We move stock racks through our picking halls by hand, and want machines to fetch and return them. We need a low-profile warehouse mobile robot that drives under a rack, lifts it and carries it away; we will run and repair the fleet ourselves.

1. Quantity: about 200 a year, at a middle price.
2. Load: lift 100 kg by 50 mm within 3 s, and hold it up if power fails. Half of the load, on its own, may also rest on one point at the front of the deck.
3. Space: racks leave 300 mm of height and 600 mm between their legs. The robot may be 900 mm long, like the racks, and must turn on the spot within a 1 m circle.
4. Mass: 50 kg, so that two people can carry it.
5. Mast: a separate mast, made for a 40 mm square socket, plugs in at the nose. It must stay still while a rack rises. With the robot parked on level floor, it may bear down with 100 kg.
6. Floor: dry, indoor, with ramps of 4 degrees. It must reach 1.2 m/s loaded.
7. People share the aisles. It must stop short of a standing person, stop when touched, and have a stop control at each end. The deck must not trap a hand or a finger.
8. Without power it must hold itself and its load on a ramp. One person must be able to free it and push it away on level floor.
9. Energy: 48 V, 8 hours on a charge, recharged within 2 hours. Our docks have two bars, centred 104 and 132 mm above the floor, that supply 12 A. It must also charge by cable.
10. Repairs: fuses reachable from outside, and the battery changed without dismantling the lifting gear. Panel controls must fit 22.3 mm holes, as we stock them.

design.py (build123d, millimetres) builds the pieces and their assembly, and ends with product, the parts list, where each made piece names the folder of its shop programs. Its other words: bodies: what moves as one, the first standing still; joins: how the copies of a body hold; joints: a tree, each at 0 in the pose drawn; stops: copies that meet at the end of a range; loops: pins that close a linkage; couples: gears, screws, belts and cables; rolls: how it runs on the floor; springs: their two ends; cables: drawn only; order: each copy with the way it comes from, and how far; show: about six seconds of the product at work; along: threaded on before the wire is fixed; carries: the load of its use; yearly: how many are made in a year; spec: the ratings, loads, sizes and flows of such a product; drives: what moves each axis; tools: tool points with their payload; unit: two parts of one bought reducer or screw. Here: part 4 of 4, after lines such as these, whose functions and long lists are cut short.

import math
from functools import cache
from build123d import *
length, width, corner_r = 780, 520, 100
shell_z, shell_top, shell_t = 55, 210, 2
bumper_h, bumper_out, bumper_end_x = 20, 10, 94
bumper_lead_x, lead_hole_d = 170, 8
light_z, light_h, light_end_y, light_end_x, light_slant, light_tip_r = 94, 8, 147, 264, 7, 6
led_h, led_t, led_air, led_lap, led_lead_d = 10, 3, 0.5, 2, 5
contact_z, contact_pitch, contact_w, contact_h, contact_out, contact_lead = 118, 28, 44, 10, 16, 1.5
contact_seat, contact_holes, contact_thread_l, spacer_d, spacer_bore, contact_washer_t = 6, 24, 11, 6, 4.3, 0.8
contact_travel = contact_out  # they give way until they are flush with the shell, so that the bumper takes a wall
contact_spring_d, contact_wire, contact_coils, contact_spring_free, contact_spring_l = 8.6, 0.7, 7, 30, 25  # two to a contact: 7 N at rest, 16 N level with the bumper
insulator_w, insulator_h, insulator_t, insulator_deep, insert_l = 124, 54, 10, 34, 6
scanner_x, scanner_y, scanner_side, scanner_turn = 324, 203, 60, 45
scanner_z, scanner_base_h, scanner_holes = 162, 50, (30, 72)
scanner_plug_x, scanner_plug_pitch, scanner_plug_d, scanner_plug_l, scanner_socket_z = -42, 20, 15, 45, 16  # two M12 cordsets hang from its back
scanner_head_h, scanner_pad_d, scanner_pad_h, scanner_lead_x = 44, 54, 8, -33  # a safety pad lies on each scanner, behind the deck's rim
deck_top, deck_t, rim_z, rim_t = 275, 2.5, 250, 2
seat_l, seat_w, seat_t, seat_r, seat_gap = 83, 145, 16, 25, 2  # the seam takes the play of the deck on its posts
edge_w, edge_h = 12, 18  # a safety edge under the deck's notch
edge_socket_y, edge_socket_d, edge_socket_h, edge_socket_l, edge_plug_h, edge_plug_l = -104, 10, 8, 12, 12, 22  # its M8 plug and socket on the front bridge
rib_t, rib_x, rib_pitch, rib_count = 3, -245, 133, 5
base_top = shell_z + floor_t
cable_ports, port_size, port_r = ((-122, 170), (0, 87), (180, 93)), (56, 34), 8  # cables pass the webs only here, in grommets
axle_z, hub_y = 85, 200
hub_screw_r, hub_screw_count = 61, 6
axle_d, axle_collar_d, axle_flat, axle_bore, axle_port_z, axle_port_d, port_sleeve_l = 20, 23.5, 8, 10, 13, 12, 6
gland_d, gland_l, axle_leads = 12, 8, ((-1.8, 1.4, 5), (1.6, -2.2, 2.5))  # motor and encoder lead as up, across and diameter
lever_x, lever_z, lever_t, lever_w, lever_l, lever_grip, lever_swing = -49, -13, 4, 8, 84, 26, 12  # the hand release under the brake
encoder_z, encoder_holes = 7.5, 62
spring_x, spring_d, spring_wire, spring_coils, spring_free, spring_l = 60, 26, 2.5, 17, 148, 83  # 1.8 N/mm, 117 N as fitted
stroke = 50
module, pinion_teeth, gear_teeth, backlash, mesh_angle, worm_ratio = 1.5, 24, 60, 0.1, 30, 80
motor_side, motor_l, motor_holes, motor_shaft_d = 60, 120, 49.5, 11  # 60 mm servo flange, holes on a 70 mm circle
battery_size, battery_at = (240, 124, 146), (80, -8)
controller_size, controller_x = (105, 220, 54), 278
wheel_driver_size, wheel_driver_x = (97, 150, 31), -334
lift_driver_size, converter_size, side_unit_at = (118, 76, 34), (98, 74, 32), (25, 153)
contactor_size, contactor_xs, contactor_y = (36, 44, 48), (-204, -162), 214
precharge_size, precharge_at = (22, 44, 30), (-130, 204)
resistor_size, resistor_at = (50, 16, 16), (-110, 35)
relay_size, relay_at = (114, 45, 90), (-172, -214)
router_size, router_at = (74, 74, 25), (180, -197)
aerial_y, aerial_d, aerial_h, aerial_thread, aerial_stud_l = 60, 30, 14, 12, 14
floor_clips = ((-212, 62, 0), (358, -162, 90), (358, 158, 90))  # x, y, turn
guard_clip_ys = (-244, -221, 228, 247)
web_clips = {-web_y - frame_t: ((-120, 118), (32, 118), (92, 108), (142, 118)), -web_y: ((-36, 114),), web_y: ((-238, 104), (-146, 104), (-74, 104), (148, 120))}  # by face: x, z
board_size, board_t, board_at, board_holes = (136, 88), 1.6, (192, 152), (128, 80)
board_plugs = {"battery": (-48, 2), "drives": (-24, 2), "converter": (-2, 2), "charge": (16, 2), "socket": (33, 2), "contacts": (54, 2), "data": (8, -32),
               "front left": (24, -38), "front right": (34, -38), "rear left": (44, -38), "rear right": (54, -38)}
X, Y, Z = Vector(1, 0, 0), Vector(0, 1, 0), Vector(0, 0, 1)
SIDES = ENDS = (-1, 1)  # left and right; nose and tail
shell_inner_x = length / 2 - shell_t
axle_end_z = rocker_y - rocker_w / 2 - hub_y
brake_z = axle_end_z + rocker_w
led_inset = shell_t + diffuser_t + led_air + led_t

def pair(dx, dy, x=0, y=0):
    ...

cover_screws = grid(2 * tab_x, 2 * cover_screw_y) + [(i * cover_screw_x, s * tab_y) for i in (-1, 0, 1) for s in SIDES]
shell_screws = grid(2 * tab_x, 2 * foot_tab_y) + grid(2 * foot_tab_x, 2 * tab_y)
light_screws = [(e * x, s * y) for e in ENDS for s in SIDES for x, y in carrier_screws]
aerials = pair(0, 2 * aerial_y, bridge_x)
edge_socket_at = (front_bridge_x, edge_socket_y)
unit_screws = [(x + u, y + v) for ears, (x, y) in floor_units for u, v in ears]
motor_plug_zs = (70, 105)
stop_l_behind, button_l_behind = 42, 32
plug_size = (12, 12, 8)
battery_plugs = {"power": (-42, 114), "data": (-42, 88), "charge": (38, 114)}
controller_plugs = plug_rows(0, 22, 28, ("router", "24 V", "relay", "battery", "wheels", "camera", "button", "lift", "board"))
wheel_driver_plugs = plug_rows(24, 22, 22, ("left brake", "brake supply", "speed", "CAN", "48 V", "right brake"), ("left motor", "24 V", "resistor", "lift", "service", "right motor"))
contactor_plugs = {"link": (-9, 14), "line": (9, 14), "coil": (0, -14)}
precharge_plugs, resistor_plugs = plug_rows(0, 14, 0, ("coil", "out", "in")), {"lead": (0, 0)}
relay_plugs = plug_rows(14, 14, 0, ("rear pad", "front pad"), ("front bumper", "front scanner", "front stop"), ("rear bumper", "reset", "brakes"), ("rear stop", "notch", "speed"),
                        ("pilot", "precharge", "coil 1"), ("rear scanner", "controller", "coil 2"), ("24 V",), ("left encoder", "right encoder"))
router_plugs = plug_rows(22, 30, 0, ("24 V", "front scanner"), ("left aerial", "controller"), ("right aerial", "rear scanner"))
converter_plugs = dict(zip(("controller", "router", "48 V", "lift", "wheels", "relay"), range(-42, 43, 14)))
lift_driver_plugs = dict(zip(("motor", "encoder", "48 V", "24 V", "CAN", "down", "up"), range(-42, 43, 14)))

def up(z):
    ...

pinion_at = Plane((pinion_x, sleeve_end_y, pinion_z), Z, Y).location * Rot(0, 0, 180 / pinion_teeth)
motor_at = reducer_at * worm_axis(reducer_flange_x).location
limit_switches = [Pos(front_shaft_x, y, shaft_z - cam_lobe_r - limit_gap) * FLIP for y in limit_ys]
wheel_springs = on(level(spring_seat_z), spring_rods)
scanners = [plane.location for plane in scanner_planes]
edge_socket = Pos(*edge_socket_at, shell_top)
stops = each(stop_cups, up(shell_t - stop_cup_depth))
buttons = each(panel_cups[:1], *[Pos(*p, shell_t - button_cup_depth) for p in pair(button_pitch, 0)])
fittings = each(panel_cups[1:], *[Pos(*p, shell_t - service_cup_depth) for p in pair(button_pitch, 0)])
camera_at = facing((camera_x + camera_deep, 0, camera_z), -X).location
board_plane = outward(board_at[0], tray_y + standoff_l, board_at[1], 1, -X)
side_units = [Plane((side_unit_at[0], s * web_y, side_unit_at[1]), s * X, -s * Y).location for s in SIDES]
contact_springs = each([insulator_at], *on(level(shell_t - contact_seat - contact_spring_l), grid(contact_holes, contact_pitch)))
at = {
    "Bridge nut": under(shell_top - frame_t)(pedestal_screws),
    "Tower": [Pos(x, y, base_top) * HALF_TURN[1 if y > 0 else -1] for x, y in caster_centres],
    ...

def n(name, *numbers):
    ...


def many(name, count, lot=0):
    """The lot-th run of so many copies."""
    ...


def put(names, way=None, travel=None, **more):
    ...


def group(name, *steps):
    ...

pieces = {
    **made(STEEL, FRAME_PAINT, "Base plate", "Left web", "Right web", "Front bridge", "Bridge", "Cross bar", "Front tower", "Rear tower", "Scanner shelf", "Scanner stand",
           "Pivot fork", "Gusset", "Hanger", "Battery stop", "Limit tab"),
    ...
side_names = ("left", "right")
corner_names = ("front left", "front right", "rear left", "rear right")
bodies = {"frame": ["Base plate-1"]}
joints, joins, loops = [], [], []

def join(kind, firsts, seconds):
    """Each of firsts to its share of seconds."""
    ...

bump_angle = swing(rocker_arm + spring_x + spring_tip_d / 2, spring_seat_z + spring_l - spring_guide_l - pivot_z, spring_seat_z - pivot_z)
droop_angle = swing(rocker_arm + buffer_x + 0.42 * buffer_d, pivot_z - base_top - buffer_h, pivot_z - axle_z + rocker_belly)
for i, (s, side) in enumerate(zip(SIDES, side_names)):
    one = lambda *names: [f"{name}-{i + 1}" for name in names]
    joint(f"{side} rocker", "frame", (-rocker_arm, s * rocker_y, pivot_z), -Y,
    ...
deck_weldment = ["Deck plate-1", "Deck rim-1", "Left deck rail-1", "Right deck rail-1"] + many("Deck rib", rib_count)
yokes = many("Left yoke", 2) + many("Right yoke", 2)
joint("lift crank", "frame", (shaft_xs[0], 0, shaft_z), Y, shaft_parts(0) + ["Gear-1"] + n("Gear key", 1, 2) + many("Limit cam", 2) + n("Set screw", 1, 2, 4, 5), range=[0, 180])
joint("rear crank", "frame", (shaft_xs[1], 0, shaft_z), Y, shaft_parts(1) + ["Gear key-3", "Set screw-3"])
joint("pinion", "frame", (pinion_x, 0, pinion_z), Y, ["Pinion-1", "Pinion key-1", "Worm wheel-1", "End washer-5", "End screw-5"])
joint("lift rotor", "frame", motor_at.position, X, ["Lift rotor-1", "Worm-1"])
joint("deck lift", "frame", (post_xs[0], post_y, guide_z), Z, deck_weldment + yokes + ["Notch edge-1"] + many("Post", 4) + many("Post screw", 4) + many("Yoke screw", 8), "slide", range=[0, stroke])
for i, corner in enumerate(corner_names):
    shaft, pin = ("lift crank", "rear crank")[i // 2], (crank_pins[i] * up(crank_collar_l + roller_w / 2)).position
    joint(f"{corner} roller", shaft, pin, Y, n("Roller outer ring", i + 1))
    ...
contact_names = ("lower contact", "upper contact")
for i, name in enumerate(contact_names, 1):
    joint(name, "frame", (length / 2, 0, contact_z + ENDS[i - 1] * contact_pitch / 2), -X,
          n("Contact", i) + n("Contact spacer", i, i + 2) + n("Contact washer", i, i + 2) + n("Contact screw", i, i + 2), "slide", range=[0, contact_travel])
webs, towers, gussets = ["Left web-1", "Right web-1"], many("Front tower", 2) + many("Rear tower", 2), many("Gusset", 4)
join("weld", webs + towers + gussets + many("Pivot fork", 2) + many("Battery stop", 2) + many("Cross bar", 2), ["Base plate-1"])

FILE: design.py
join("weld", ["Front bridge-1", "Bridge-1"] * 2, webs)
join("weld", towers + gussets, webs * 4)
join("weld", gussets[:2] + ["Hanger-1", "Scanner shelf-1", "Scanner stand-1", "Limit tab-1"], many("Pivot fork", 2) + ["Front bridge-1", "Left web-1", "Rear tower-2", "Right web-1"])
join("weld", many("Guard wall", 2), many("Wheel guard", 2))
tabs = many("Shell tab", len(at["Shell tab"]))
join("weld", tabs + ["Hatch frame-1"], ["Shell-1"])
join("weld", deck_weldment[1:], deck_weldment[:1])
for nut, count, holders in (("Bridge nut", 4, ["Front bridge-1"]), ("Tower nut", 16, towers), ("Strap nut", 2, ["Base plate-1"]), ("Tray nut", 2, ["Board tray-1"]),
                            ("Guard nut", 4, many("Wheel guard", 2)), ("Reducer foot nut", 2, ["Reducer bracket-1"]), ("Hanger nut", 2, ["Reducer bracket-1"]),
                            ("Camera bracket nut", 4, ["Camera bracket-1"]), ("Standoff", 6, ["Board tray-1"]), ("Tab nut", len(tabs), tabs), ("Hatch nut", 4, ["Hatch frame-1"])):
    join("press", many(nut, count), holders)
join("press", many("Insulator insert", 2), ["Insulator-1"])  # knurled, and melted in with a hot tip
for part, count, holder, holders in (("Cable seal", 2, "Axle", 2), ("Port sleeve", 2, "Axle", 2), ("Grommet", 2, "Shell", 1), ("Lip seal", 2, "Hub lid", 2),
                                     ("Pivot bush", 4, "Rocker", 2), ("Guide bush", 4, "Guide block", 4), ("Crank pin", 4, "Crank", 4), ("Chain shoe", 2, "Tensioner stud", 2)):
    join("press", many(part, count), many(holder, holders))
ports = many("Port grommet", 2 * len(cable_ports))
join("press", ports, webs)
# Stators and bearings slip into place and are held by a retaining compound that a puller can break.
for part, count, holder, holders in (("Stator", 2, "Axle", 2), ("Face bearing inner ring", 2, "Axle", 2), ("Face bearing outer ring", 2, "Hub", 2),
                                     ("Lid bearing inner ring", 2, "Axle", 2), ("Lid bearing outer ring", 2, "Hub lid", 2), ("Shaft bearing inner ring", 4, "Lift shaft", 2),
                                     ("Shaft bearing outer ring", 4, "Bearing housing", 4), ("Roller inner ring", 4, "Crank pin", 4)):
    join("glue", many(part, count), many(holder, holders))
join("snap", many("Roller clip", 4), many("Crank pin", 4))
for part, holder in (("Tyre", "Hub"), ("Magnet ring", "Hub"), ("Encoder ring", "Hub lid")):
    join("glue", many(part, 2), many(holder, 2))
join("glue", ["Button cup-1", "Service cup-1", "Camera bezel-1"] + many("Stop cup", 2) + many("Light diffuser", 4) + many("Bumper", 2), ["Shell-1"])
clips = many("Cable clip", len(at["Cable clip"]))
join("glue", clips, ["Base plate-1"] * len(floor_clips) + towers[:2] + [f"Wheel guard-{1 + (y > 0)}" for y in guard_clip_ys] + [webs[y > 0] for y, places in web_clips.items() for _ in places])
light_guides = [f"{side} light guide-{i}" for i in (1, 2) for side in ("Left", "Right")]
join("glue", light_guides, many("Light diffuser", 4))  # solvent cement, acrylic to acrylic
join("glue", many("LED strip", 4), many("Light carrier", 4))
join("glue", many("Scanner pad", 2), many("Scanner", 2))
join("glue", ["Camera window-1"], ["Camera bezel-1"])
join("glue", many("Battery pad", 2), ["Battery-1"])
join("glue", many("Buffer", 2) + many("Cable duct", 2), ["Base plate-1"])
join("glue", ["Notch edge-1"], ["Deck plate-1"])


def bearing(name, i):
    return [f"{name} inner ring-{i}", f"{name} outer ring-{i}"]


def with_nuts(copy, nuts, nut_way, way, travel):
    """Clinch nuts go in on the press, before their sheet is welded or fitted."""
    return [group(f"{copy} with nuts", put(copy), put(nuts, nut_way, 8)), put(f"@{copy} with nuts", way, travel)]


def wheel_steps(i, s):
    one, o = lambda name: f"{name}-{i + 1}", s * Y
    return [
        group(f"hub {i}", put(one("Hub")), put(one("Tyre"), o, 70), put(bearing("Face bearing", i + 1), -o, 60), put(one("Magnet ring"), -o, 45)),
        group(f"lid {i}", put(one("Hub lid")), put(bearing("Lid bearing", i + 1), o, 12), put(one("Encoder ring"), o, 8), put(one("Lip seal"), -o, 10)),
        group(f"stator {i}", put(one("Stator")), put(one("Encoder head"), -o, 20), put(many("Encoder screw", 2, i), -o, 25)),
        group(f"rocker {i}", put(one("Rocker")), put(n("Pivot bush", 2 * i + 1), -Y, 16), put(n("Pivot bush", 2 * i + 2), Y, 16)),
        group(f"drive {i}", put(one("Axle")), put(one("Cable seal"), -o, 12), put(one("Port sleeve"), Z, 10), put(one("Stator key"), Z, 10),
              put(f"@stator {i}", o, 55), put(f"@lid {i}", -o, 80), put(f"@hub {i}", o, 65),
              put(many("Lid screw", hub_screw_count, i), -o, 14), put([one("Brake body"), one("Brake disc"), one("Brake lever")], -o, 65), put(f"@rocker {i}", -o, 40),
              put(one("Clamp cap"), -Z, 15), put(many("Clamp screw", 4, i), -Z, 30), put(many("Brake screw", 2, i), -o, 45)),
        put(f"@drive {i}", path=[list(Z * 45), list(o * 150)]),
        put(one("Pivot pin"), o, 70), put(one("Pivot washer"), -o, 22), put(one("Pivot nut"), -o, 22),
        put(one("Rod jam nut"), path=[list(Z * 8), list(o * 32), list(X * 60)]), put(one("Spring rod"), Z, 165), put(one("Rod washer"), -Z, 20), put(one("Rod nut"), -Z, 20),
        put(one("Wheel spring"), Z, 110), put(one("Spring cap"), Z, 90), put(n("Rod nut", i + 3), Z, 16),
        group(f"guard {i}", put(one("Wheel guard")), put(many("Guard nut", 2, i), Z, 8), put(one("Guard wall"), -o, 8)), put(f"@guard {i}", Z, 130), put(many("Guard screw", 2, i), -Z, 12)]


def tensioner_steps(k):
    return [group(f"tensioner {k}", put(n("Tensioner stud", k)), put(n("Chain shoe", k), -Y, 20)), put(f"@tensioner {k}", Z, 90), put(n("Tensioner washer", k), Y, 6), put(n("Tensioner screw", k), Y, 18)]


def shaft_steps(i):
    gear = [put("Gear key-1", Z, 10), put("Gear-1", Y, 125), put("Set screw-1", X, 12)] if i == 0 else []
    cams = [step for k in (1, 2) for step in (put(n("Limit cam", k), Y, 70), put(n("Set screw", k + 3), -X, 12))] if i == 0 else []
    steps = [group(f"shaft {i}", put(n("Lift shaft", i + 1)), *gear, put(n("Gear key", i + 2), Z, 10), put(n("Sprocket", i + 1), Y, 100), put(n("Set screw", i + 2), X, 14), *cams),
             put(f"@shaft {i}", Z, 110)]
    for k, s in enumerate(SIDES, 2 * i + 1):
        o = s * Y
        steps += [group(f"housing {k}", put(n("Bearing housing", k)), put(bearing("Shaft bearing", k), -o, 14)), put(f"@housing {k}", o, 36), put(many("Housing screw", 4, k - 1), o, 14),
                  group(f"crank {k}", put(n("Crank", k)), put(n("Crank pin", k), o, 15), put(bearing("Roller", k), o, 16), put(n("Roller clip", k), -Z, 15)),
                  put(n("Crank key", k), Z, 8), put(f"@crank {k}", o, 16), put(n("End washer", k), o, 8), put(n("End screw", k), o, 16)]
    return steps


def guide_steps(k):
    s = SIDES[k % 2]
    return [group(f"guide {k}", put(n("Guide block", k + 1)), put(n("Guide bush", k + 1), Z, 16)), put(f"@guide {k}", Z, 45), put(many("Guide screw", 2, 2 * (k % 2) + k // 2), s * Y, 16)]


def panel_steps(name, cup_name, e, devices, nuts):
    return [group(name, put(cup_name), *[put(device, e * X, 50) for device in devices], put(n("Panel nut", *nuts), -e * X, 45)), put(f"@{name}", -e * X, 35)]


def per_side(name, count, travel):
    return [put(many(name, count, i), s * Y, travel) for i, s in enumerate(SIDES)]


corner_ways = [Vector(e, e * s, 0).normalized() for e in ENDS for s in SIDES]
order = [
    put("Base plate-1"), put(many("Strap nut", 2), -Z, 8), put(many("Cross bar", 2), -Z, 10),
    *[step for i, tower in enumerate(towers) for step in with_nuts(tower, many("Tower nut", 4, i), Z, Z, 35)],
    put(many("Pivot fork", 2), Z, 20), put(many("Battery stop", 2), Z, 20), put(webs, Z, 60),
    put(gussets, Z, 50), put("Scanner shelf-1", -Y, 20), put("Scanner stand-1", Z, 30), put("Limit tab-1", -Y, 10),
    group("bridge", put("Front bridge-1"), put(many("Bridge nut", 4), -Z, 8), put("Hanger-1", -Z, 30)), put("@bridge", Z, 30), put("Bridge-1", Z, 30),
    put("Edge socket-1", Z, 16), put("Edge socket nut-1", path=[list(Z * -26), list(X * -70)]), put(many("Buffer", 2), Z, 6), *per_side("Port grommet", len(cable_ports), 8),
    put("Converter-1", Y, 20), put("Lift driver-1", -Y, 20), *per_side("Side unit screw", 4, 14),
    *wheel_steps(0, -1), *wheel_steps(1, 1),
    *[put(n("Caster plate", i + 1) + n("Caster fork", i + 1) + many("Caster hub", 2, i) + many("Caster tread", 2, i), -Z, 40) for i in range(4)], put(many("Caster screw", 16), -Z, 16),
    put(many("Cable duct", 2), Z, 30), *[put(clip, Plane(place).z_dir, 4) for clip, place in zip(clips, at["Cable clip"])],
    put(many("Limit switch", 2), Z, 42), put(n("Limit nut", 1, 3), -Z, 22), put(n("Limit nut", 2, 4), Z, 18),
    put("Controller-1", X, 150), put(n("Unit screw", 1, 2, 3, 4), Z, 10), put(many("Aerial", 2), Z, 20), put(many("Aerial nut", 2), -Z, 30),
    put(many("Contactor", 2) + ["Precharge unit-1", "Brake resistor-1", "Safety relay-1", "Router-1"], Z, 160), put(n("Unit screw", *range(9, len(unit_screws) + 1)), Z, 10),
    *[step for k in range(4) for step in guide_steps(k)], *tensioner_steps(1), *tensioner_steps(2),
    *shaft_steps(0), *shaft_steps(1),
    group("gearmotor", put(["Reducer case-1", "Worm wheel-1", "Worm-1"]), put(["Lift motor-1", "Lift rotor-1"], X, 30), put(many("Motor screw", 4), X, 125),
          group("reducer bracket", put("Reducer bracket-1"), put(many("Reducer foot nut", 2), Z, 8), put(many("Hanger nut", 2), -Y, 8)),
          put("@reducer bracket", Y, 10), put(many("Reducer screw", 4), Y, 16), group("pinion", put("Pinion-1"), put("Pinion key-1", Plane(pinion_at).x_dir, 10)), put("@pinion", Y, 70),
          put("End washer-5", -Y, 8), put("End screw-5", -Y, 16)),
    put("@gearmotor", path=[list(Y * -20), list(X * -330)]), put(many("Reducer foot screw", 2), -Z, 12), put(many("Hanger screw", 2), Y, 16),
    put("Chain-1", in_place="threaded"),  # led round both sprockets with all cranks hanging down, and closed by its connecting link
    # The limit cams and their switches are set now, on the open frame, by turning the cranks to each dead centre.
    put("Wheel driver-1", Z, 40), put(n("Unit screw", 5, 6, 7, 8), Z, 10),
    group("board", put("Board tray-1"), put(many("Tray nut", 2), Z, 6), put(many("Standoff", 6), -Y, 12), put("Power board-1", Y, 10), put(many("Board screw", 6), Y, 10)),
    put("@board", Z, 150), put(many("Tray screw", 2), -Z, 12),
    put("Battery-1", Z, 160), put(many("Battery pad", 2), Z, 10), put("Battery strap-1", Z, 160), put(many("Strap screw", 2), Z, 12),
    put(many("Scanner", 2), Z, 40), put(many("Scanner screw", 8), Z, 12), put(many("Scanner pad", 2), Z, 10),
    group("camera", put("Camera bracket-1"), *[put(many("Camera bracket nut", 2, i), -s * Y, 8) for i, s in enumerate(SIDES)], put("Camera-1", -X, 10), put(many("Camera screw", 2), X, 12)),
    put("@camera", -X, 50), *per_side("Camera bracket screw", 2, 10),
    group("shell", put("Shell-1"),
          *[step for i, way in enumerate([-Z] * len(shell_screws) + [Z] * len(cover_screws) + [-Z] * len(light_screws), 1) for step in with_nuts(f"Shell tab-{i}", n("Tab nut", i), -way, way, 10)],
          *with_nuts("Hatch frame-1", many("Hatch nut", 4), -Y, -Y, 30), put("Hatch-1", Y, 6), put(many("Hatch screw", 4), Y, 10),
          *panel_steps("front stop", "Stop cup-1", -1, [["Stop body-1", "Stop head-1"]], [1]), *panel_steps("rear stop", "Stop cup-2", 1, [["Stop body-2", "Stop head-2"]], [2]),
          *panel_steps("buttons", "Button cup-1", -1, [n("Button body", i) + n("Button ring", i) for i in (1, 2)], [3, 4]),
          *panel_steps("service", "Service cup-1", 1, ["Charge socket-1", "Main switch-1"], [5, 6]),
          put("Camera bezel-1", X, 10), put("Camera window-1", -X, 8),
          group("contacts", put("Insulator-1"), put(many("Insulator insert", 2), X, 8), put(many("Contact spring", 4), X, 35), put(many("Contact", 2), X, 12),
                put(many("Contact spacer", 4), -X, 35), put(many("Contact washer", 4), -X, 6), put(many("Contact screw", 4), -X, 45)),
          put("@contacts", -X, 25), put(many("Insulator screw", 2), X, 10),
          *[step for i, way in enumerate(corner_ways, 1) for step in (
              put(n("Light diffuser", i), -Z, 50), put(light_guides[i - 1], way, 15),
              group(f"light {i}", put(n("Light carrier", i)), put(n("LED strip", i), in_place="threaded")), put(f"@light {i}", -Z, 50))],
          put(many("Light screw", len(light_screws)), -Z, 14),
          put(many("Grommet", 2), Y, 8), *[put(n("Bumper", i + 1), e * X, 310) for i, e in enumerate(ENDS)]),
    put("@shell", Z, 220), put(many("Shell screw", 8), -Z, 12),
    put(many("Pedestal", 2), Z, 20), put(many("Pedestal screw", 4), Z, 30),     group("mast seat", put("Mast seat-1"), put("Socket plate-1", -Z, 10), put(many("Plate screw", 4), -Z, 16)), put("@mast seat", Z, 20), put(many("Seat screw", 4), Z, 28),
    put("Cover-1", Z, 80), put("Nose plate-1", -X, 165), put(many("Cover screw", 10), Z, 12),
    group("deck", put("Deck plate-1"), put(deck_weldment[2:4], -Z, 15), put(many("Deck rib", rib_count), -Z, 25), put("Deck rim-1", -Z, 30), put("Notch edge-1", -Z, 25),
          put(many("Post", 4), -Z, 20), put(many("Post screw", 4), Z, 26), put(yokes, -Z, 20), put(many("Yoke screw", 8), Z, 26)),
    # The cranks stand turned back by 90 degrees: the deck comes down on their rollers, which then run into the yokes. The post screws are tightened last, with the posts in their bushes and the deck centred on the mast seat.
    put("@deck", Z, 180),
    put("Edge plug-1", Z, 8),  # reached through the slot, with the deck half raised; it is pulled before the deck comes off
]

# ---------------------------------------------------------------- harness
# Rails
#   48 V 20 A   battery (30 A fuse, twice the board's largest, so that the board's blow first; leads of 4 mm2) > main switch > power board, with a surge diode on its bar
#   charging    contacts or socket, 12 A > an ideal diode each > 15 A fuse > the battery's charge port; it needs no main switch, and feeds nothing when that is off
#               it returns on a minus of its own that meets the power minus only inside the pack, so the BMS's charge switch breaks it; 80% of the pack takes 1.4 h
#   48 V drives board, 15 A fuse > contactor 1 > contactor 2 > wheel driver > lift driver; either contactor cuts all three motors
#               the precharge unit bridges contactor 2 for 0.3 s before that closes (2.5 A at most); above 57 V the wheel driver's chopper feeds the brake resistor
#   24 V 5 A    board, 5 A fuse > converter > controller, router, both drivers' logic (lift brake, limit switches) and safety relay (scanners, encoders, coils); no stop cuts it
#   24 V brakes safety relay > the wheel driver's brake supply, and nothing else: a stop lets both brakes fall in while odometry and CAN stay up
#   12 V 1 A    the board's own regulator > four lights and sounder
# Loads and inputs
#   hub motors and their brakes                wheel driver, a cable each; a brake's cable carries its release switch, which bars driving
#   wheel encoders, sin and cos                safety relay, a cable each, through the axle beside the motor's; it repeats both to the wheel driver
#                                              it checks that sin and cos lie on their circle, so a frozen signal or a pulled plug is a stop, never a standstill
#   lift motor with its brake, its encoder     lift driver, a cable each; the two limit switches go to its inputs and mark the ends, and the encoder takes the cranks on to dead centre
#   stop buttons, bumpers, reset               safety relay, two channels; it holds both contactor coils, reads their mirror contacts, and lets the brakes fall in
#   notch edge, scanner pads                   safety relay, two channels, the edge through its plug on the front bridge; after they trip, a reset raises the deck
#   the socket's two pilot contacts            safety relay, two channels: nothing moves while a charger is plugged in
#   scanners                                   safety relay: 24 V, two OSSD outputs and three antivalent pairs each, by which it picks their field from the faster wheel
#                                              router, Ethernet for navigation; the router hangs on the controller, and its two aerials stand outside the metal
#   camera, power button, relay state          controller, which leads both drivers and reads the battery's gauge by CAN, and leads the power board by RS485
# Protective fields. The relay cannot know slope or load, so each is sized for 157 kg going down the steepest ramp, 5 degrees, on the brakes alone:
# 186 N of brakes and grip less 134 N of weight give 0.33 m/s2, after 0.15 s of response.
#   speed up to, m/s          0.3    0.6    0.9    1.2
#   stop on the ramp, m       0.18   0.64   1.36   2.36
#   stop on the level, m      0.08   0.24   0.48   0.79
#   field past the bumper, m  0.35   0.8    1.6    2.6
#   Docks stand on level floor. Below 0.05 m/s the field is drawn in to the bumper, which takes the 9 mm of that stop.
# Power: controller 25, scanners 8, brakes 4, coils 3, relay 4, router 3, camera 2 and drivers' logic 5 W take 60 W through the converter; lights 3 W; lift 1.5 W;
# traction 49 W loaded and 18 W empty at full speed, each for 40% of a shift. That is 91 W, and 80% of the pack's 960 Wh lasts 8.4 h.
# Long runs lie in the two ducts or in clips on the floor, the webs, the front towers and the wheel housings, and are tied into looms; none passes over a crank, yoke, gear or the chain.
def tops(x, y, size, plugs):
    return {name: (Vector(x + u, y + v, base_top + size[2] + plug_size[2]), Z) for name, (u, v) in plugs.items()}


def undersides(place, size, plugs):
    return {name: ((place * Pos(x, -size[1] / 2 - plug_size[2], size[2] / 2)).position, -Z) for name, x in plugs.items()}


def back(place, l):
    return (place * up(-l)).position, -Plane(place).z_dir


def pole(plug, shift):
    return plug[0] + shift, plug[1]


# each terminal is its point and the way that the cable leaves it
controller = tops(controller_x, 0, controller_size, controller_plugs)
wheel_driver = tops(wheel_driver_x, 0, wheel_driver_size, wheel_driver_plugs)
contactor_2, contactor_1 = [tops(x, contactor_y, contactor_size, contactor_plugs) for x in contactor_xs]
precharge, resistor = tops(*precharge_at, precharge_size, precharge_plugs), tops(*resistor_at, resistor_size, resistor_plugs)
relay, router = tops(*relay_at, relay_size, relay_plugs), tops(*router_at, router_size, router_plugs)
converter, lift_driver = undersides(side_units[0], converter_size, converter_plugs), undersides(side_units[1], lift_driver_size, lift_driver_plugs)
power_board = {name: ((board_plane * Pos(*p, board_t)).position, Y) for name, p in board_plugs.items()}
battery = {name: (Vector(battery_at[0] + battery_size[0] / 2 + 6, battery_at[1] + y, base_top + z), X) for name, (y, z) in battery_plugs.items()}
charge_socket, main_switch = [back(place, button_l_behind) for place in fittings]
power_button, reset_button = [back(place, button_l_behind) for place in buttons[::-1]]
stop_buttons = [back(place, stop_l_behind) for place in stops]
lift_motor = [((motor_at * Pos(0, motor_side / 2 + 8, z)).position, Z) for z in motor_plug_zs]
limits = [((place * up(38)).position, -Z) for place in limit_switches]
lights = [(Vector(e * (light_end_x + led_lead_d), s * (width / 2 - led_inset), light_z), -s * Y) for e in ENDS for s in SIDES]
bumpers = [(Vector(e * bumper_lead_x, -width / 2, shell_z + bumper_h / 2), Y) for e in ENDS]
front_scanner, rear_scanner = [[back(place * Pos(*p, scanner_socket_z), scanner_plug_l) for p in pair(0, scanner_plug_pitch, scanner_plug_x)] for place in scanners]
aerial_studs = [back(Pos(*p, shell_top), aerial_stud_l) for p in aerials]
camera_socket = (camera_at.position, X)
RED, DARK, ORANGE, GREY, YELLOW, BLUE = (f"{colour} rubber" for colour in ("#b3201c", "#161616", "#d9701a", "#77797c", "#d8b414", "#2a5fa8"))


def lead(d, finish, start, end, moves, tail=(), aside=0):
    """A cable with bends of three diameters. Each move runs along one axis, to its number or else to the far terminal; moves joined by + run together, at a slant."""
    corners = [start[0]]
    for move in moves.split():
        point = list(corners[-1])
        for share in move.split("+"):
            axis = "xyz".index(share[0])
            point[axis] = float(share[1:] or tuple(end[0])[axis])
        corners.append(Vector(point))
    corners[-1] = end[0]
    ways = [(b - a).normalized() for a, b in zip(corners, corners[1:])]
    shift = Vector(aside, aside, aside)
    corners = [corner + shift for corner in corners]
    for i in (0, -1):
        corners[i] -= ways[i] * shift.dot(ways[i])
    through = [(corners[0], ways[0])]
    for corner, before, after in zip(corners[1:], ways, ways[1:]):
        reach = 3.1 * d * math.tan(math.radians(before.get_angle(after) / 2))
        through += [(corner - before * reach, before), (corner + after * reach, after)]
    points = [("frame", *p) for p in through + [(corners[-1], ways[-1])]] + [(body, point + shift - way * shift.dot(way), way) for body, point, way in tail]
    return {"d": d, "finish": finish, "through": [[body, list(point), list(way)] for body, point, way in points]}


def twin(d, finishes, start, end, moves, tail=()):
    """Two wires side by side, out and back."""
    return [lead(d, finish, start, end, moves, tail, s * 0.4 * d) for s, finish in zip(SIDES, finishes)]


def wheel_leads(i, s):
    """Where the frame lets go of a wheel's motor, encoder and brake leads, and their ways from there on the rocker."""
    body, o, leads = f"{side_names[i]} rocker", s * Y, []
    inside = lambda height, x, z: Vector(s * x, s * (hub_y + z), axle_z + height)
    ways = ((axle_port_z + 2, 87, 9, (35, axle_port_z + 2)), (axle_port_z - 0.4, 92, 15, (27, encoder_z + board_t + 1)))
    for (low, x, d), (z, y, rise, end) in zip(axle_leads, ways):
        r = 3.1 * d
        leads.append([(Vector(-44, s * y, axle_z + rise), -X), (body, inside(low, x, axle_end_z), o), (body, inside(low, x, z - r), o),
                      (body, inside(low + r, x, z), Z), (body, inside(end[0], x, end[1]), Z)])
    return leads + [[(Vector(-70, s * 134, axle_z + 35), -X), (body, inside(35, -20 * s, brake_z), o)]]


def contact_lead_way(name, z):
    """The free length that follows a contact, up to the lug under its screw."""
    x = shell_inner_x - insulator_deep - contact_washer_t - 2
    return [(Vector(x - contact_travel / 2, 64, z), Y), (name, Vector(x, contact_holes / 2 + 2, z), -Y)]


def notch_lead(finish, aside):
    """From the plug in a rolling loop under the deck to the corner of the notch's safety edge."""
    (x, y), low, high, r = edge_socket_at, shell_top + edge_socket_h + edge_plug_h / 2, rim_z - 4, seat_r + seat_gap + edge_w
    slant, start = X.rotate(Axis.Z, -45), x + edge_plug_l
    corner = Vector(seat_l - seat_r - length / 2, seat_r - seat_w / 2, deck_top - deck_t - edge_h + 6) + slant * r
    way = [("frame", (start, y, low), X), ("frame", (start + stroke, y, low), X), ("frame", (start + stroke + 11, y, (low + high) / 2), Z), ("deck lift", (rib_x, y, high), -X), ("deck lift", corner, -slant)]
    return {"d": 2, "finish": finish, "through": [[body, list(Vector(point) + Y * aside), list(heading)] for body, point, heading in way]}


def pad_lead_way(scanner, side):
    """Along the scanner's back under the cover, and up through its blind sector to the pad."""
    spot = lambda x, y, z: (scanner * Pos(x, y, z - scanner_z)).position
    plane, low, high, r = Plane(scanner), shell_top - 5, scanner_z + scanner_base_h + scanner_head_h + 3, 6
    return [("frame", spot(scanner_lead_x, side * scanner_side / 2, low), -side * plane.y_dir), ("frame", spot(scanner_lead_x, side * r, low), -side * plane.y_dir), ("frame", spot(scanner_lead_x, 0, low + r), Z),
            ("frame", spot(scanner_lead_x, 0, high - r), Z), ("frame", spot(-scanner_pad_d / 2, 0, high), plane.x_dir)]


(left_motor, left_encoder, left_brake), (right_motor, right_encoder, right_brake) = [wheel_leads(i, s) for i, s in enumerate(SIDES)]
minus_contact, plus_contact = [contact_lead_way(name, contact_z + s * contact_pitch / 2) for s, name in zip(SIDES, contact_names)]
front_pad, rear_pad = [pad_lead_way(place, -e) for e, place in zip(ENDS, scanners)]
cables = [
    lead(5, RED, pole(battery["power"], 5 * Y), pole(main_switch, -4.5 * Z), "x226 z116 y34 x314 z y x"),
    lead(5, RED, pole(main_switch, 4.5 * Z), pole(power_board["battery"], 3.6 * Z), "x310 z134 x342 z62 y235 x z y"),
    lead(5, DARK, pole(battery["power"], -5 * Y), pole(power_board["battery"], -3.6 * Z), "x222 z84 y66 x178 y228 x z y"),
    lead(5, RED, pole(power_board["drives"], 3.6 * Z), contactor_1["line"], "y232 x94 y196 z193 y x z"),
    lead(5, DARK, pole(power_board["drives"], -3.6 * Z), pole(wheel_driver["48 V"], 3.5 * Y), "y228 z96 x184 y102 z62 x z120 y z"),
    lead(5, RED, pole(contactor_1["link"], 3 * Y), pole(contactor_2["link"], 3 * Y), "z130 x z"),
    lead(5, RED, pole(contactor_2["line"], -3 * Y), pole(wheel_driver["48 V"], -3.5 * Y), "z130 x-228 z91 x y130 z146 y z"),
    lead(5, ORANGE, wheel_driver["left motor"], left_motor[0], "z114 y z62 x-60 z x", left_motor[1:]),
    lead(5, ORANGE, wheel_driver["right motor"], right_motor[0], "z114 y z62 x-60 z x", right_motor[1:]),
    lead(5, RED, wheel_driver["lift"], lift_driver["48 V"], "z132 y z62 x z"),
    lead(5, ORANGE, lift_driver["motor"], lift_motor[0], "z90 y58 x-52 y z146 x z"),
    lead(5, RED, power_board["converter"], converter["48 V"], "y228 x140 z86 x172 y60 x216 y-58 z118 y z70 x z"),
    lead(5, RED, charge_socket, power_board["socket"], "x310 y14 x342 z138 y120 z90 x234 y228 x z y"),
    lead(5, RED, power_board["charge"], battery["charge"], "y228 z90 y64 x222 y z x"),
    lead(4, RED, pole(power_board["contacts"], 3 * Z), plus_contact[0], "y222 x110 z62 x221 z96 x262 y180 y156+z90 y126 x y96 z y", plus_contact[1:]),
    lead(4, DARK, pole(power_board["contacts"], -3 * Z), minus_contact[0], "y230 x110 z68 x343 y144 z x372 y84 x y", minus_contact[1:]),
    lead(4, DARK, wheel_driver["resistor"], resistor["lead"], "z138 y62 x-272 z62 x-152 y z97 x z"),
    lead(3, RED, pole(contactor_2["link"], -3 * Y), precharge["in"], "z128 y246 x y z"),
    lead(3, RED, pole(contactor_2["line"], 3 * Y), precharge["out"], "z128 y x z"),
    lead(4, RED, converter["controller"], controller["24 V"], "z76 x204 z116 x278 y z144 x z"),
    lead(3, RED, converter["relay"], relay["24 V"], "z70 x-116 z166 y-194 x y z"),
    lead(3, RED, converter["lift"], lift_driver["24 V"], "z84 y-76 z62 x-46 y74 x z82 y z"),
    lead(3, RED, converter["router"], router["24 V"], "z84 y-76 z60 x z92 y-118 z112 y z"),
    lead(3, RED, converter["wheels"], wheel_driver["24 V"], "z64 x z122 y z"),
    lead(3, RED, relay["brakes"], wheel_driver["brake supply"], "z180 x-250 y-120 x z108 y z"),
    lead(2.5, GREY, relay["left encoder"], left_encoder[0], "z180 x-104 y z x", left_encoder[1:]),
    lead(2.5, GREY, relay["right encoder"], right_encoder[0], "z178 y-72 z66 x-56 y72 z y x", right_encoder[1:]),
    lead(3, DARK, wheel_driver["left brake"], left_brake[0], "z108 x-304 y-82 z62 x-98 z160 y z x", left_brake[1:]),
    lead(3, DARK, wheel_driver["right brake"], right_brake[0], "z108 y82 x-302 z62 x-98 z160 y z x", right_brake[1:]),
    lead(3, GREY, lift_driver["encoder"], lift_motor[1], "z68 x-62 z88 y74 z60 y z140 x z"),
    lead(3, GREY, limits[0], pole(lift_driver["down"], -4 * Y), "z80 x-174 x-150+y+z74 x z"),
    lead(3, GREY, limits[1], pole(lift_driver["up"], 4 * Y), "z74 x z"),
    lead(3, BLUE, controller["wheels"], wheel_driver["CAN"], "z134 x282 z114 y-68 x216 z66 y-92 x-290 z92 y z130 x z"),
    lead(3, BLUE, controller["lift"], lift_driver["CAN"], "z134 x286 z114 y46 x210 z60 y74 x z82 y z"),
    lead(3, BLUE, controller["battery"], battery["data"], "z134 x276 z114 x230 y z x"),
    lead(3, BLUE, controller["board"], power_board["data"], "z134 y108 z114 x218 z90 x y226 z y"),
    lead(4, BLUE, controller["router"], router["controller"], "z144 x278 z116 x216 z70 x z104 y z"),
    lead(4, BLUE, front_scanner[0], router["front scanner"], "z108 x-260 y-120 x y z"),
    lead(4, BLUE, rear_scanner[0], router["rear scanner"], "z110 x348 z62 y z90 x230 z118 x z"),
    lead(4, DARK, camera_socket, controller["camera"], "x-338 z92 y-92 z62 x218 y-64 z116 x278 y z144 x z"),
    lead(3, DARK, router["left aerial"], aerial_studs[0], "z118 x330 y z138 x z"),
    lead(3, DARK, router["right aerial"], aerial_studs[1], "z114 x330 y z142 x z"),
    lead(3, GREY, relay["controller"], controller["relay"], "z166 x-112 y-100 z64 x218 z114 x286 y z134 x z"),
    *twin(2, (GREY, DARK), power_button, controller["button"], "x-318 z104 y108 x88 z x266 z138 x y z"),
    lead(4, YELLOW, front_scanner[1], relay["front scanner"], "z120 y-242 z170 x y z"),
    lead(4, YELLOW, rear_scanner[1], relay["rear scanner"], "z90 y132 x354 z62 y-120 z90 x216 z118 x y-160 z170 y z"),
    lead(3, YELLOW, wheel_driver["speed"], relay["speed"], "z112 x-344 z90 y-176 x-262 z60 y-240 x z174 y z"),
    lead(3, YELLOW, relay["coil 1"], contactor_1["coil"], "z178 x-142 y-76 z60 x-66 y76 x-142 z84 y100 z158 y x z"),
    lead(3, YELLOW, relay["coil 2"], contactor_2["coil"], "z166 y-164 z y-118 x-310 z92 y120 x-250 z124 y x z"),
    lead(3, YELLOW, relay["precharge"], pole(precharge["coil"], -5 * X), "z174 y-234 x-138 y-72 z62 x-200 y62 z92 y104 z72 x z160 y z"),
    lead(3, YELLOW, pole(charge_socket, -6 * Y), relay["pilot"], "x320 z114 y-108 x-136 z170 y-248 x y z"),
    *twin(2, (YELLOW, DARK), relay["notch"], back(edge_socket, edge_socket_l), "z174 x-142 y x z"), notch_lead(YELLOW, -1), notch_lead(DARK, 1),
    lead(2, YELLOW, relay["front pad"], (Vector(-268, -207, shell_top - 5), X), "z205 x", front_pad),
    lead(2, YELLOW, relay["rear pad"], (Vector(326, 140, shell_top - 5), -Y), "z192 x326 z205 y", rear_pad),
    *twin(2, (YELLOW, DARK), stop_buttons[0], relay["front stop"], "x-316 y-120 x-250 y x z"),
    *twin(2, (YELLOW, DARK), stop_buttons[1], relay["rear stop"], "x316 z116 y-104 x220 z64 x-140 z170 y x z"),
    *twin(2, (YELLOW, DARK), bumpers[0], relay["front bumper"], "y-244 z164 x y z"),
    *twin(2, (YELLOW, DARK), bumpers[1], relay["rear bumper"], "y-244 z192 x y z"),
    *twin(2, (YELLOW, DARK), reset_button, relay["reset"], "x-314 z92 y-120 z170 x-250 y x z"),
    *twin(1.6, (RED, DARK), power_board["front left"], lights[0], "y226 z y100 x152 z68 x-286 z92 y-100 z62 x-328 z y-160 x y"),
    *twin(1.6, (RED, DARK), power_board["front right"], lights[1], "y216 z146 x100 y247 z192 x z y"),
    *twin(1.6, (RED, DARK), power_board["rear left"], lights[2], "y222 z102 x266 z90 x344 y196 x358 z62 y-228 x z y"),
    *twin(1.6, (RED, DARK), power_board["rear right"], lights[3], "y216 z76 y241 x z y"),
]

payload_kg, mass_kg, wheel_rated, wheel_peak, top_speed = 100, 50, 8, 20, 1200
lift_ratio = worm_ratio * gear_teeth / pinion_teeth
lift_rated = 13 * gear_teeth / pinion_teeth * 0.97  # the reducer's rating through the spur pair; the motor could give more

product = {
    "name": "Low-profile warehouse mobile robot",
    "yearly": 200,
    "pieces": pieces,
    "bodies": bodies,
    "joins": joins,
    "joints": joints,
    "loops": loops,
    "couples": [
        {"follows": "pinion", "drive": "lift crank", "ratio": -gear_teeth / pinion_teeth, "between": ["Pinion-1", "Gear-1"]},
        {"follows": "lift rotor", "drive": "pinion", "ratio": worm_ratio, "between": ["Worm-1", "Worm wheel-1"], "unit": True},
        {"follows": "rear crank", "drive": "lift crank", "between": ["Sprocket-2", "Sprocket-1"], "belt": "Chain-1"}],
    "stops": [{"joint": name, "at": place, "between": [f"{copy}-{i}" for copy in copies]} for i, side in enumerate(side_names, 1) for name, place, *copies in (
        (f"{side} rocker", bump_angle, "Rocker", "Spring cap"), (f"{side} rocker", -droop_angle, "Rocker", "Buffer"),
        (f"{side} release", 0, "Brake lever", "Brake body"), (f"{side} release", lever_swing, "Brake lever", "Brake body"))]
    + [{"joint": name, "at": place, "between": [f"{copy}-{i}", "Insulator-1"]} for i, name in enumerate(contact_names, 1) for place, copy in ((0, "Contact washer"), (contact_travel, "Contact"))],
    "springs": [{"copy": f"Contact spring-{i + 1}", "from": ["frame", list(place.position)], "to": [contact_names[i % 2], list((place * up(contact_spring_l)).position)]} for i, place in enumerate(contact_springs)]
    + [{"copy": f"Wheel spring-{i + 1}", "from": [f"{side_names[i]} rocker", list(place.position)], "to": ["frame", list((place * up(spring_l)).position)]} for i, place in enumerate(wheel_springs)],
    "drives": [
        *[{"joint": f"{side} wheel", "by": [f"Stator-{i}", f"Magnet ring-{i}"], "rated": wheel_rated, "peak": wheel_peak, "speed": round(math.degrees(top_speed / axle_z)), "brake": True} for i, side in enumerate(side_names, 1)],
        {"joint": "lift crank", "by": ["Lift motor-1", "Lift rotor-1"], "rated": math.floor(lift_rated), "peak": math.floor(1.5 * lift_rated), "speed": 3000 * 6 / lift_ratio, "brake": True}],
    "tools": [{"on": "Deck plate-1", "at": [0, 0, deck_top], "payload_kg": payload_kg}],
    "rolls": {"along": list(-X), "wheels": [[f"{side} wheel", f"Tyre-{i}"] for i, side in enumerate(side_names, 1)]
              + [[f"{corner} caster {wheel}", f"Caster tread-{2 * i + k}"] for i, corner in enumerate(corner_names) for k, wheel in enumerate("ab", 1)]},
    "carries": [{"on": ["Deck plate-1"], "newtons": round(payload_kg * 9.81)}],
    "cables": cables,
    "order": order,
    "show": [{"move": {"roll": 400}, "seconds": 1.5}, {"move": {"lift crank": 180}, "seconds": 2}, {"move": {"roll": 0}, "seconds": 1.5}, {"move": {"lift crank": 0}, "seconds": 2}],
    "spec": {"size": [length + 2 * bumper_out, width + 2 * bumper_out, deck_top], "grams": mass_kg * 1000, "volts": 48, "watts": 91, "run_hours": 8,
             "work": [{"drive": "lift crank", "by": "motor", "out": "deck lift", "travel": stroke, "newtons": round(payload_kg * 9.81), "rated": round(1000 * lift_rated)}],
             "loads": [{"on": "Deck plate-1", "newtons": round(payload_kg * 9.81 / 2), "way": list(-Z), "at": [-350, 125, deck_top]},  # one foot of a rack beside the mast seat
                       {"on": "Mast seat-1", "newtons": round(payload_kg * 9.81), "way": list(-Z)}]},
}
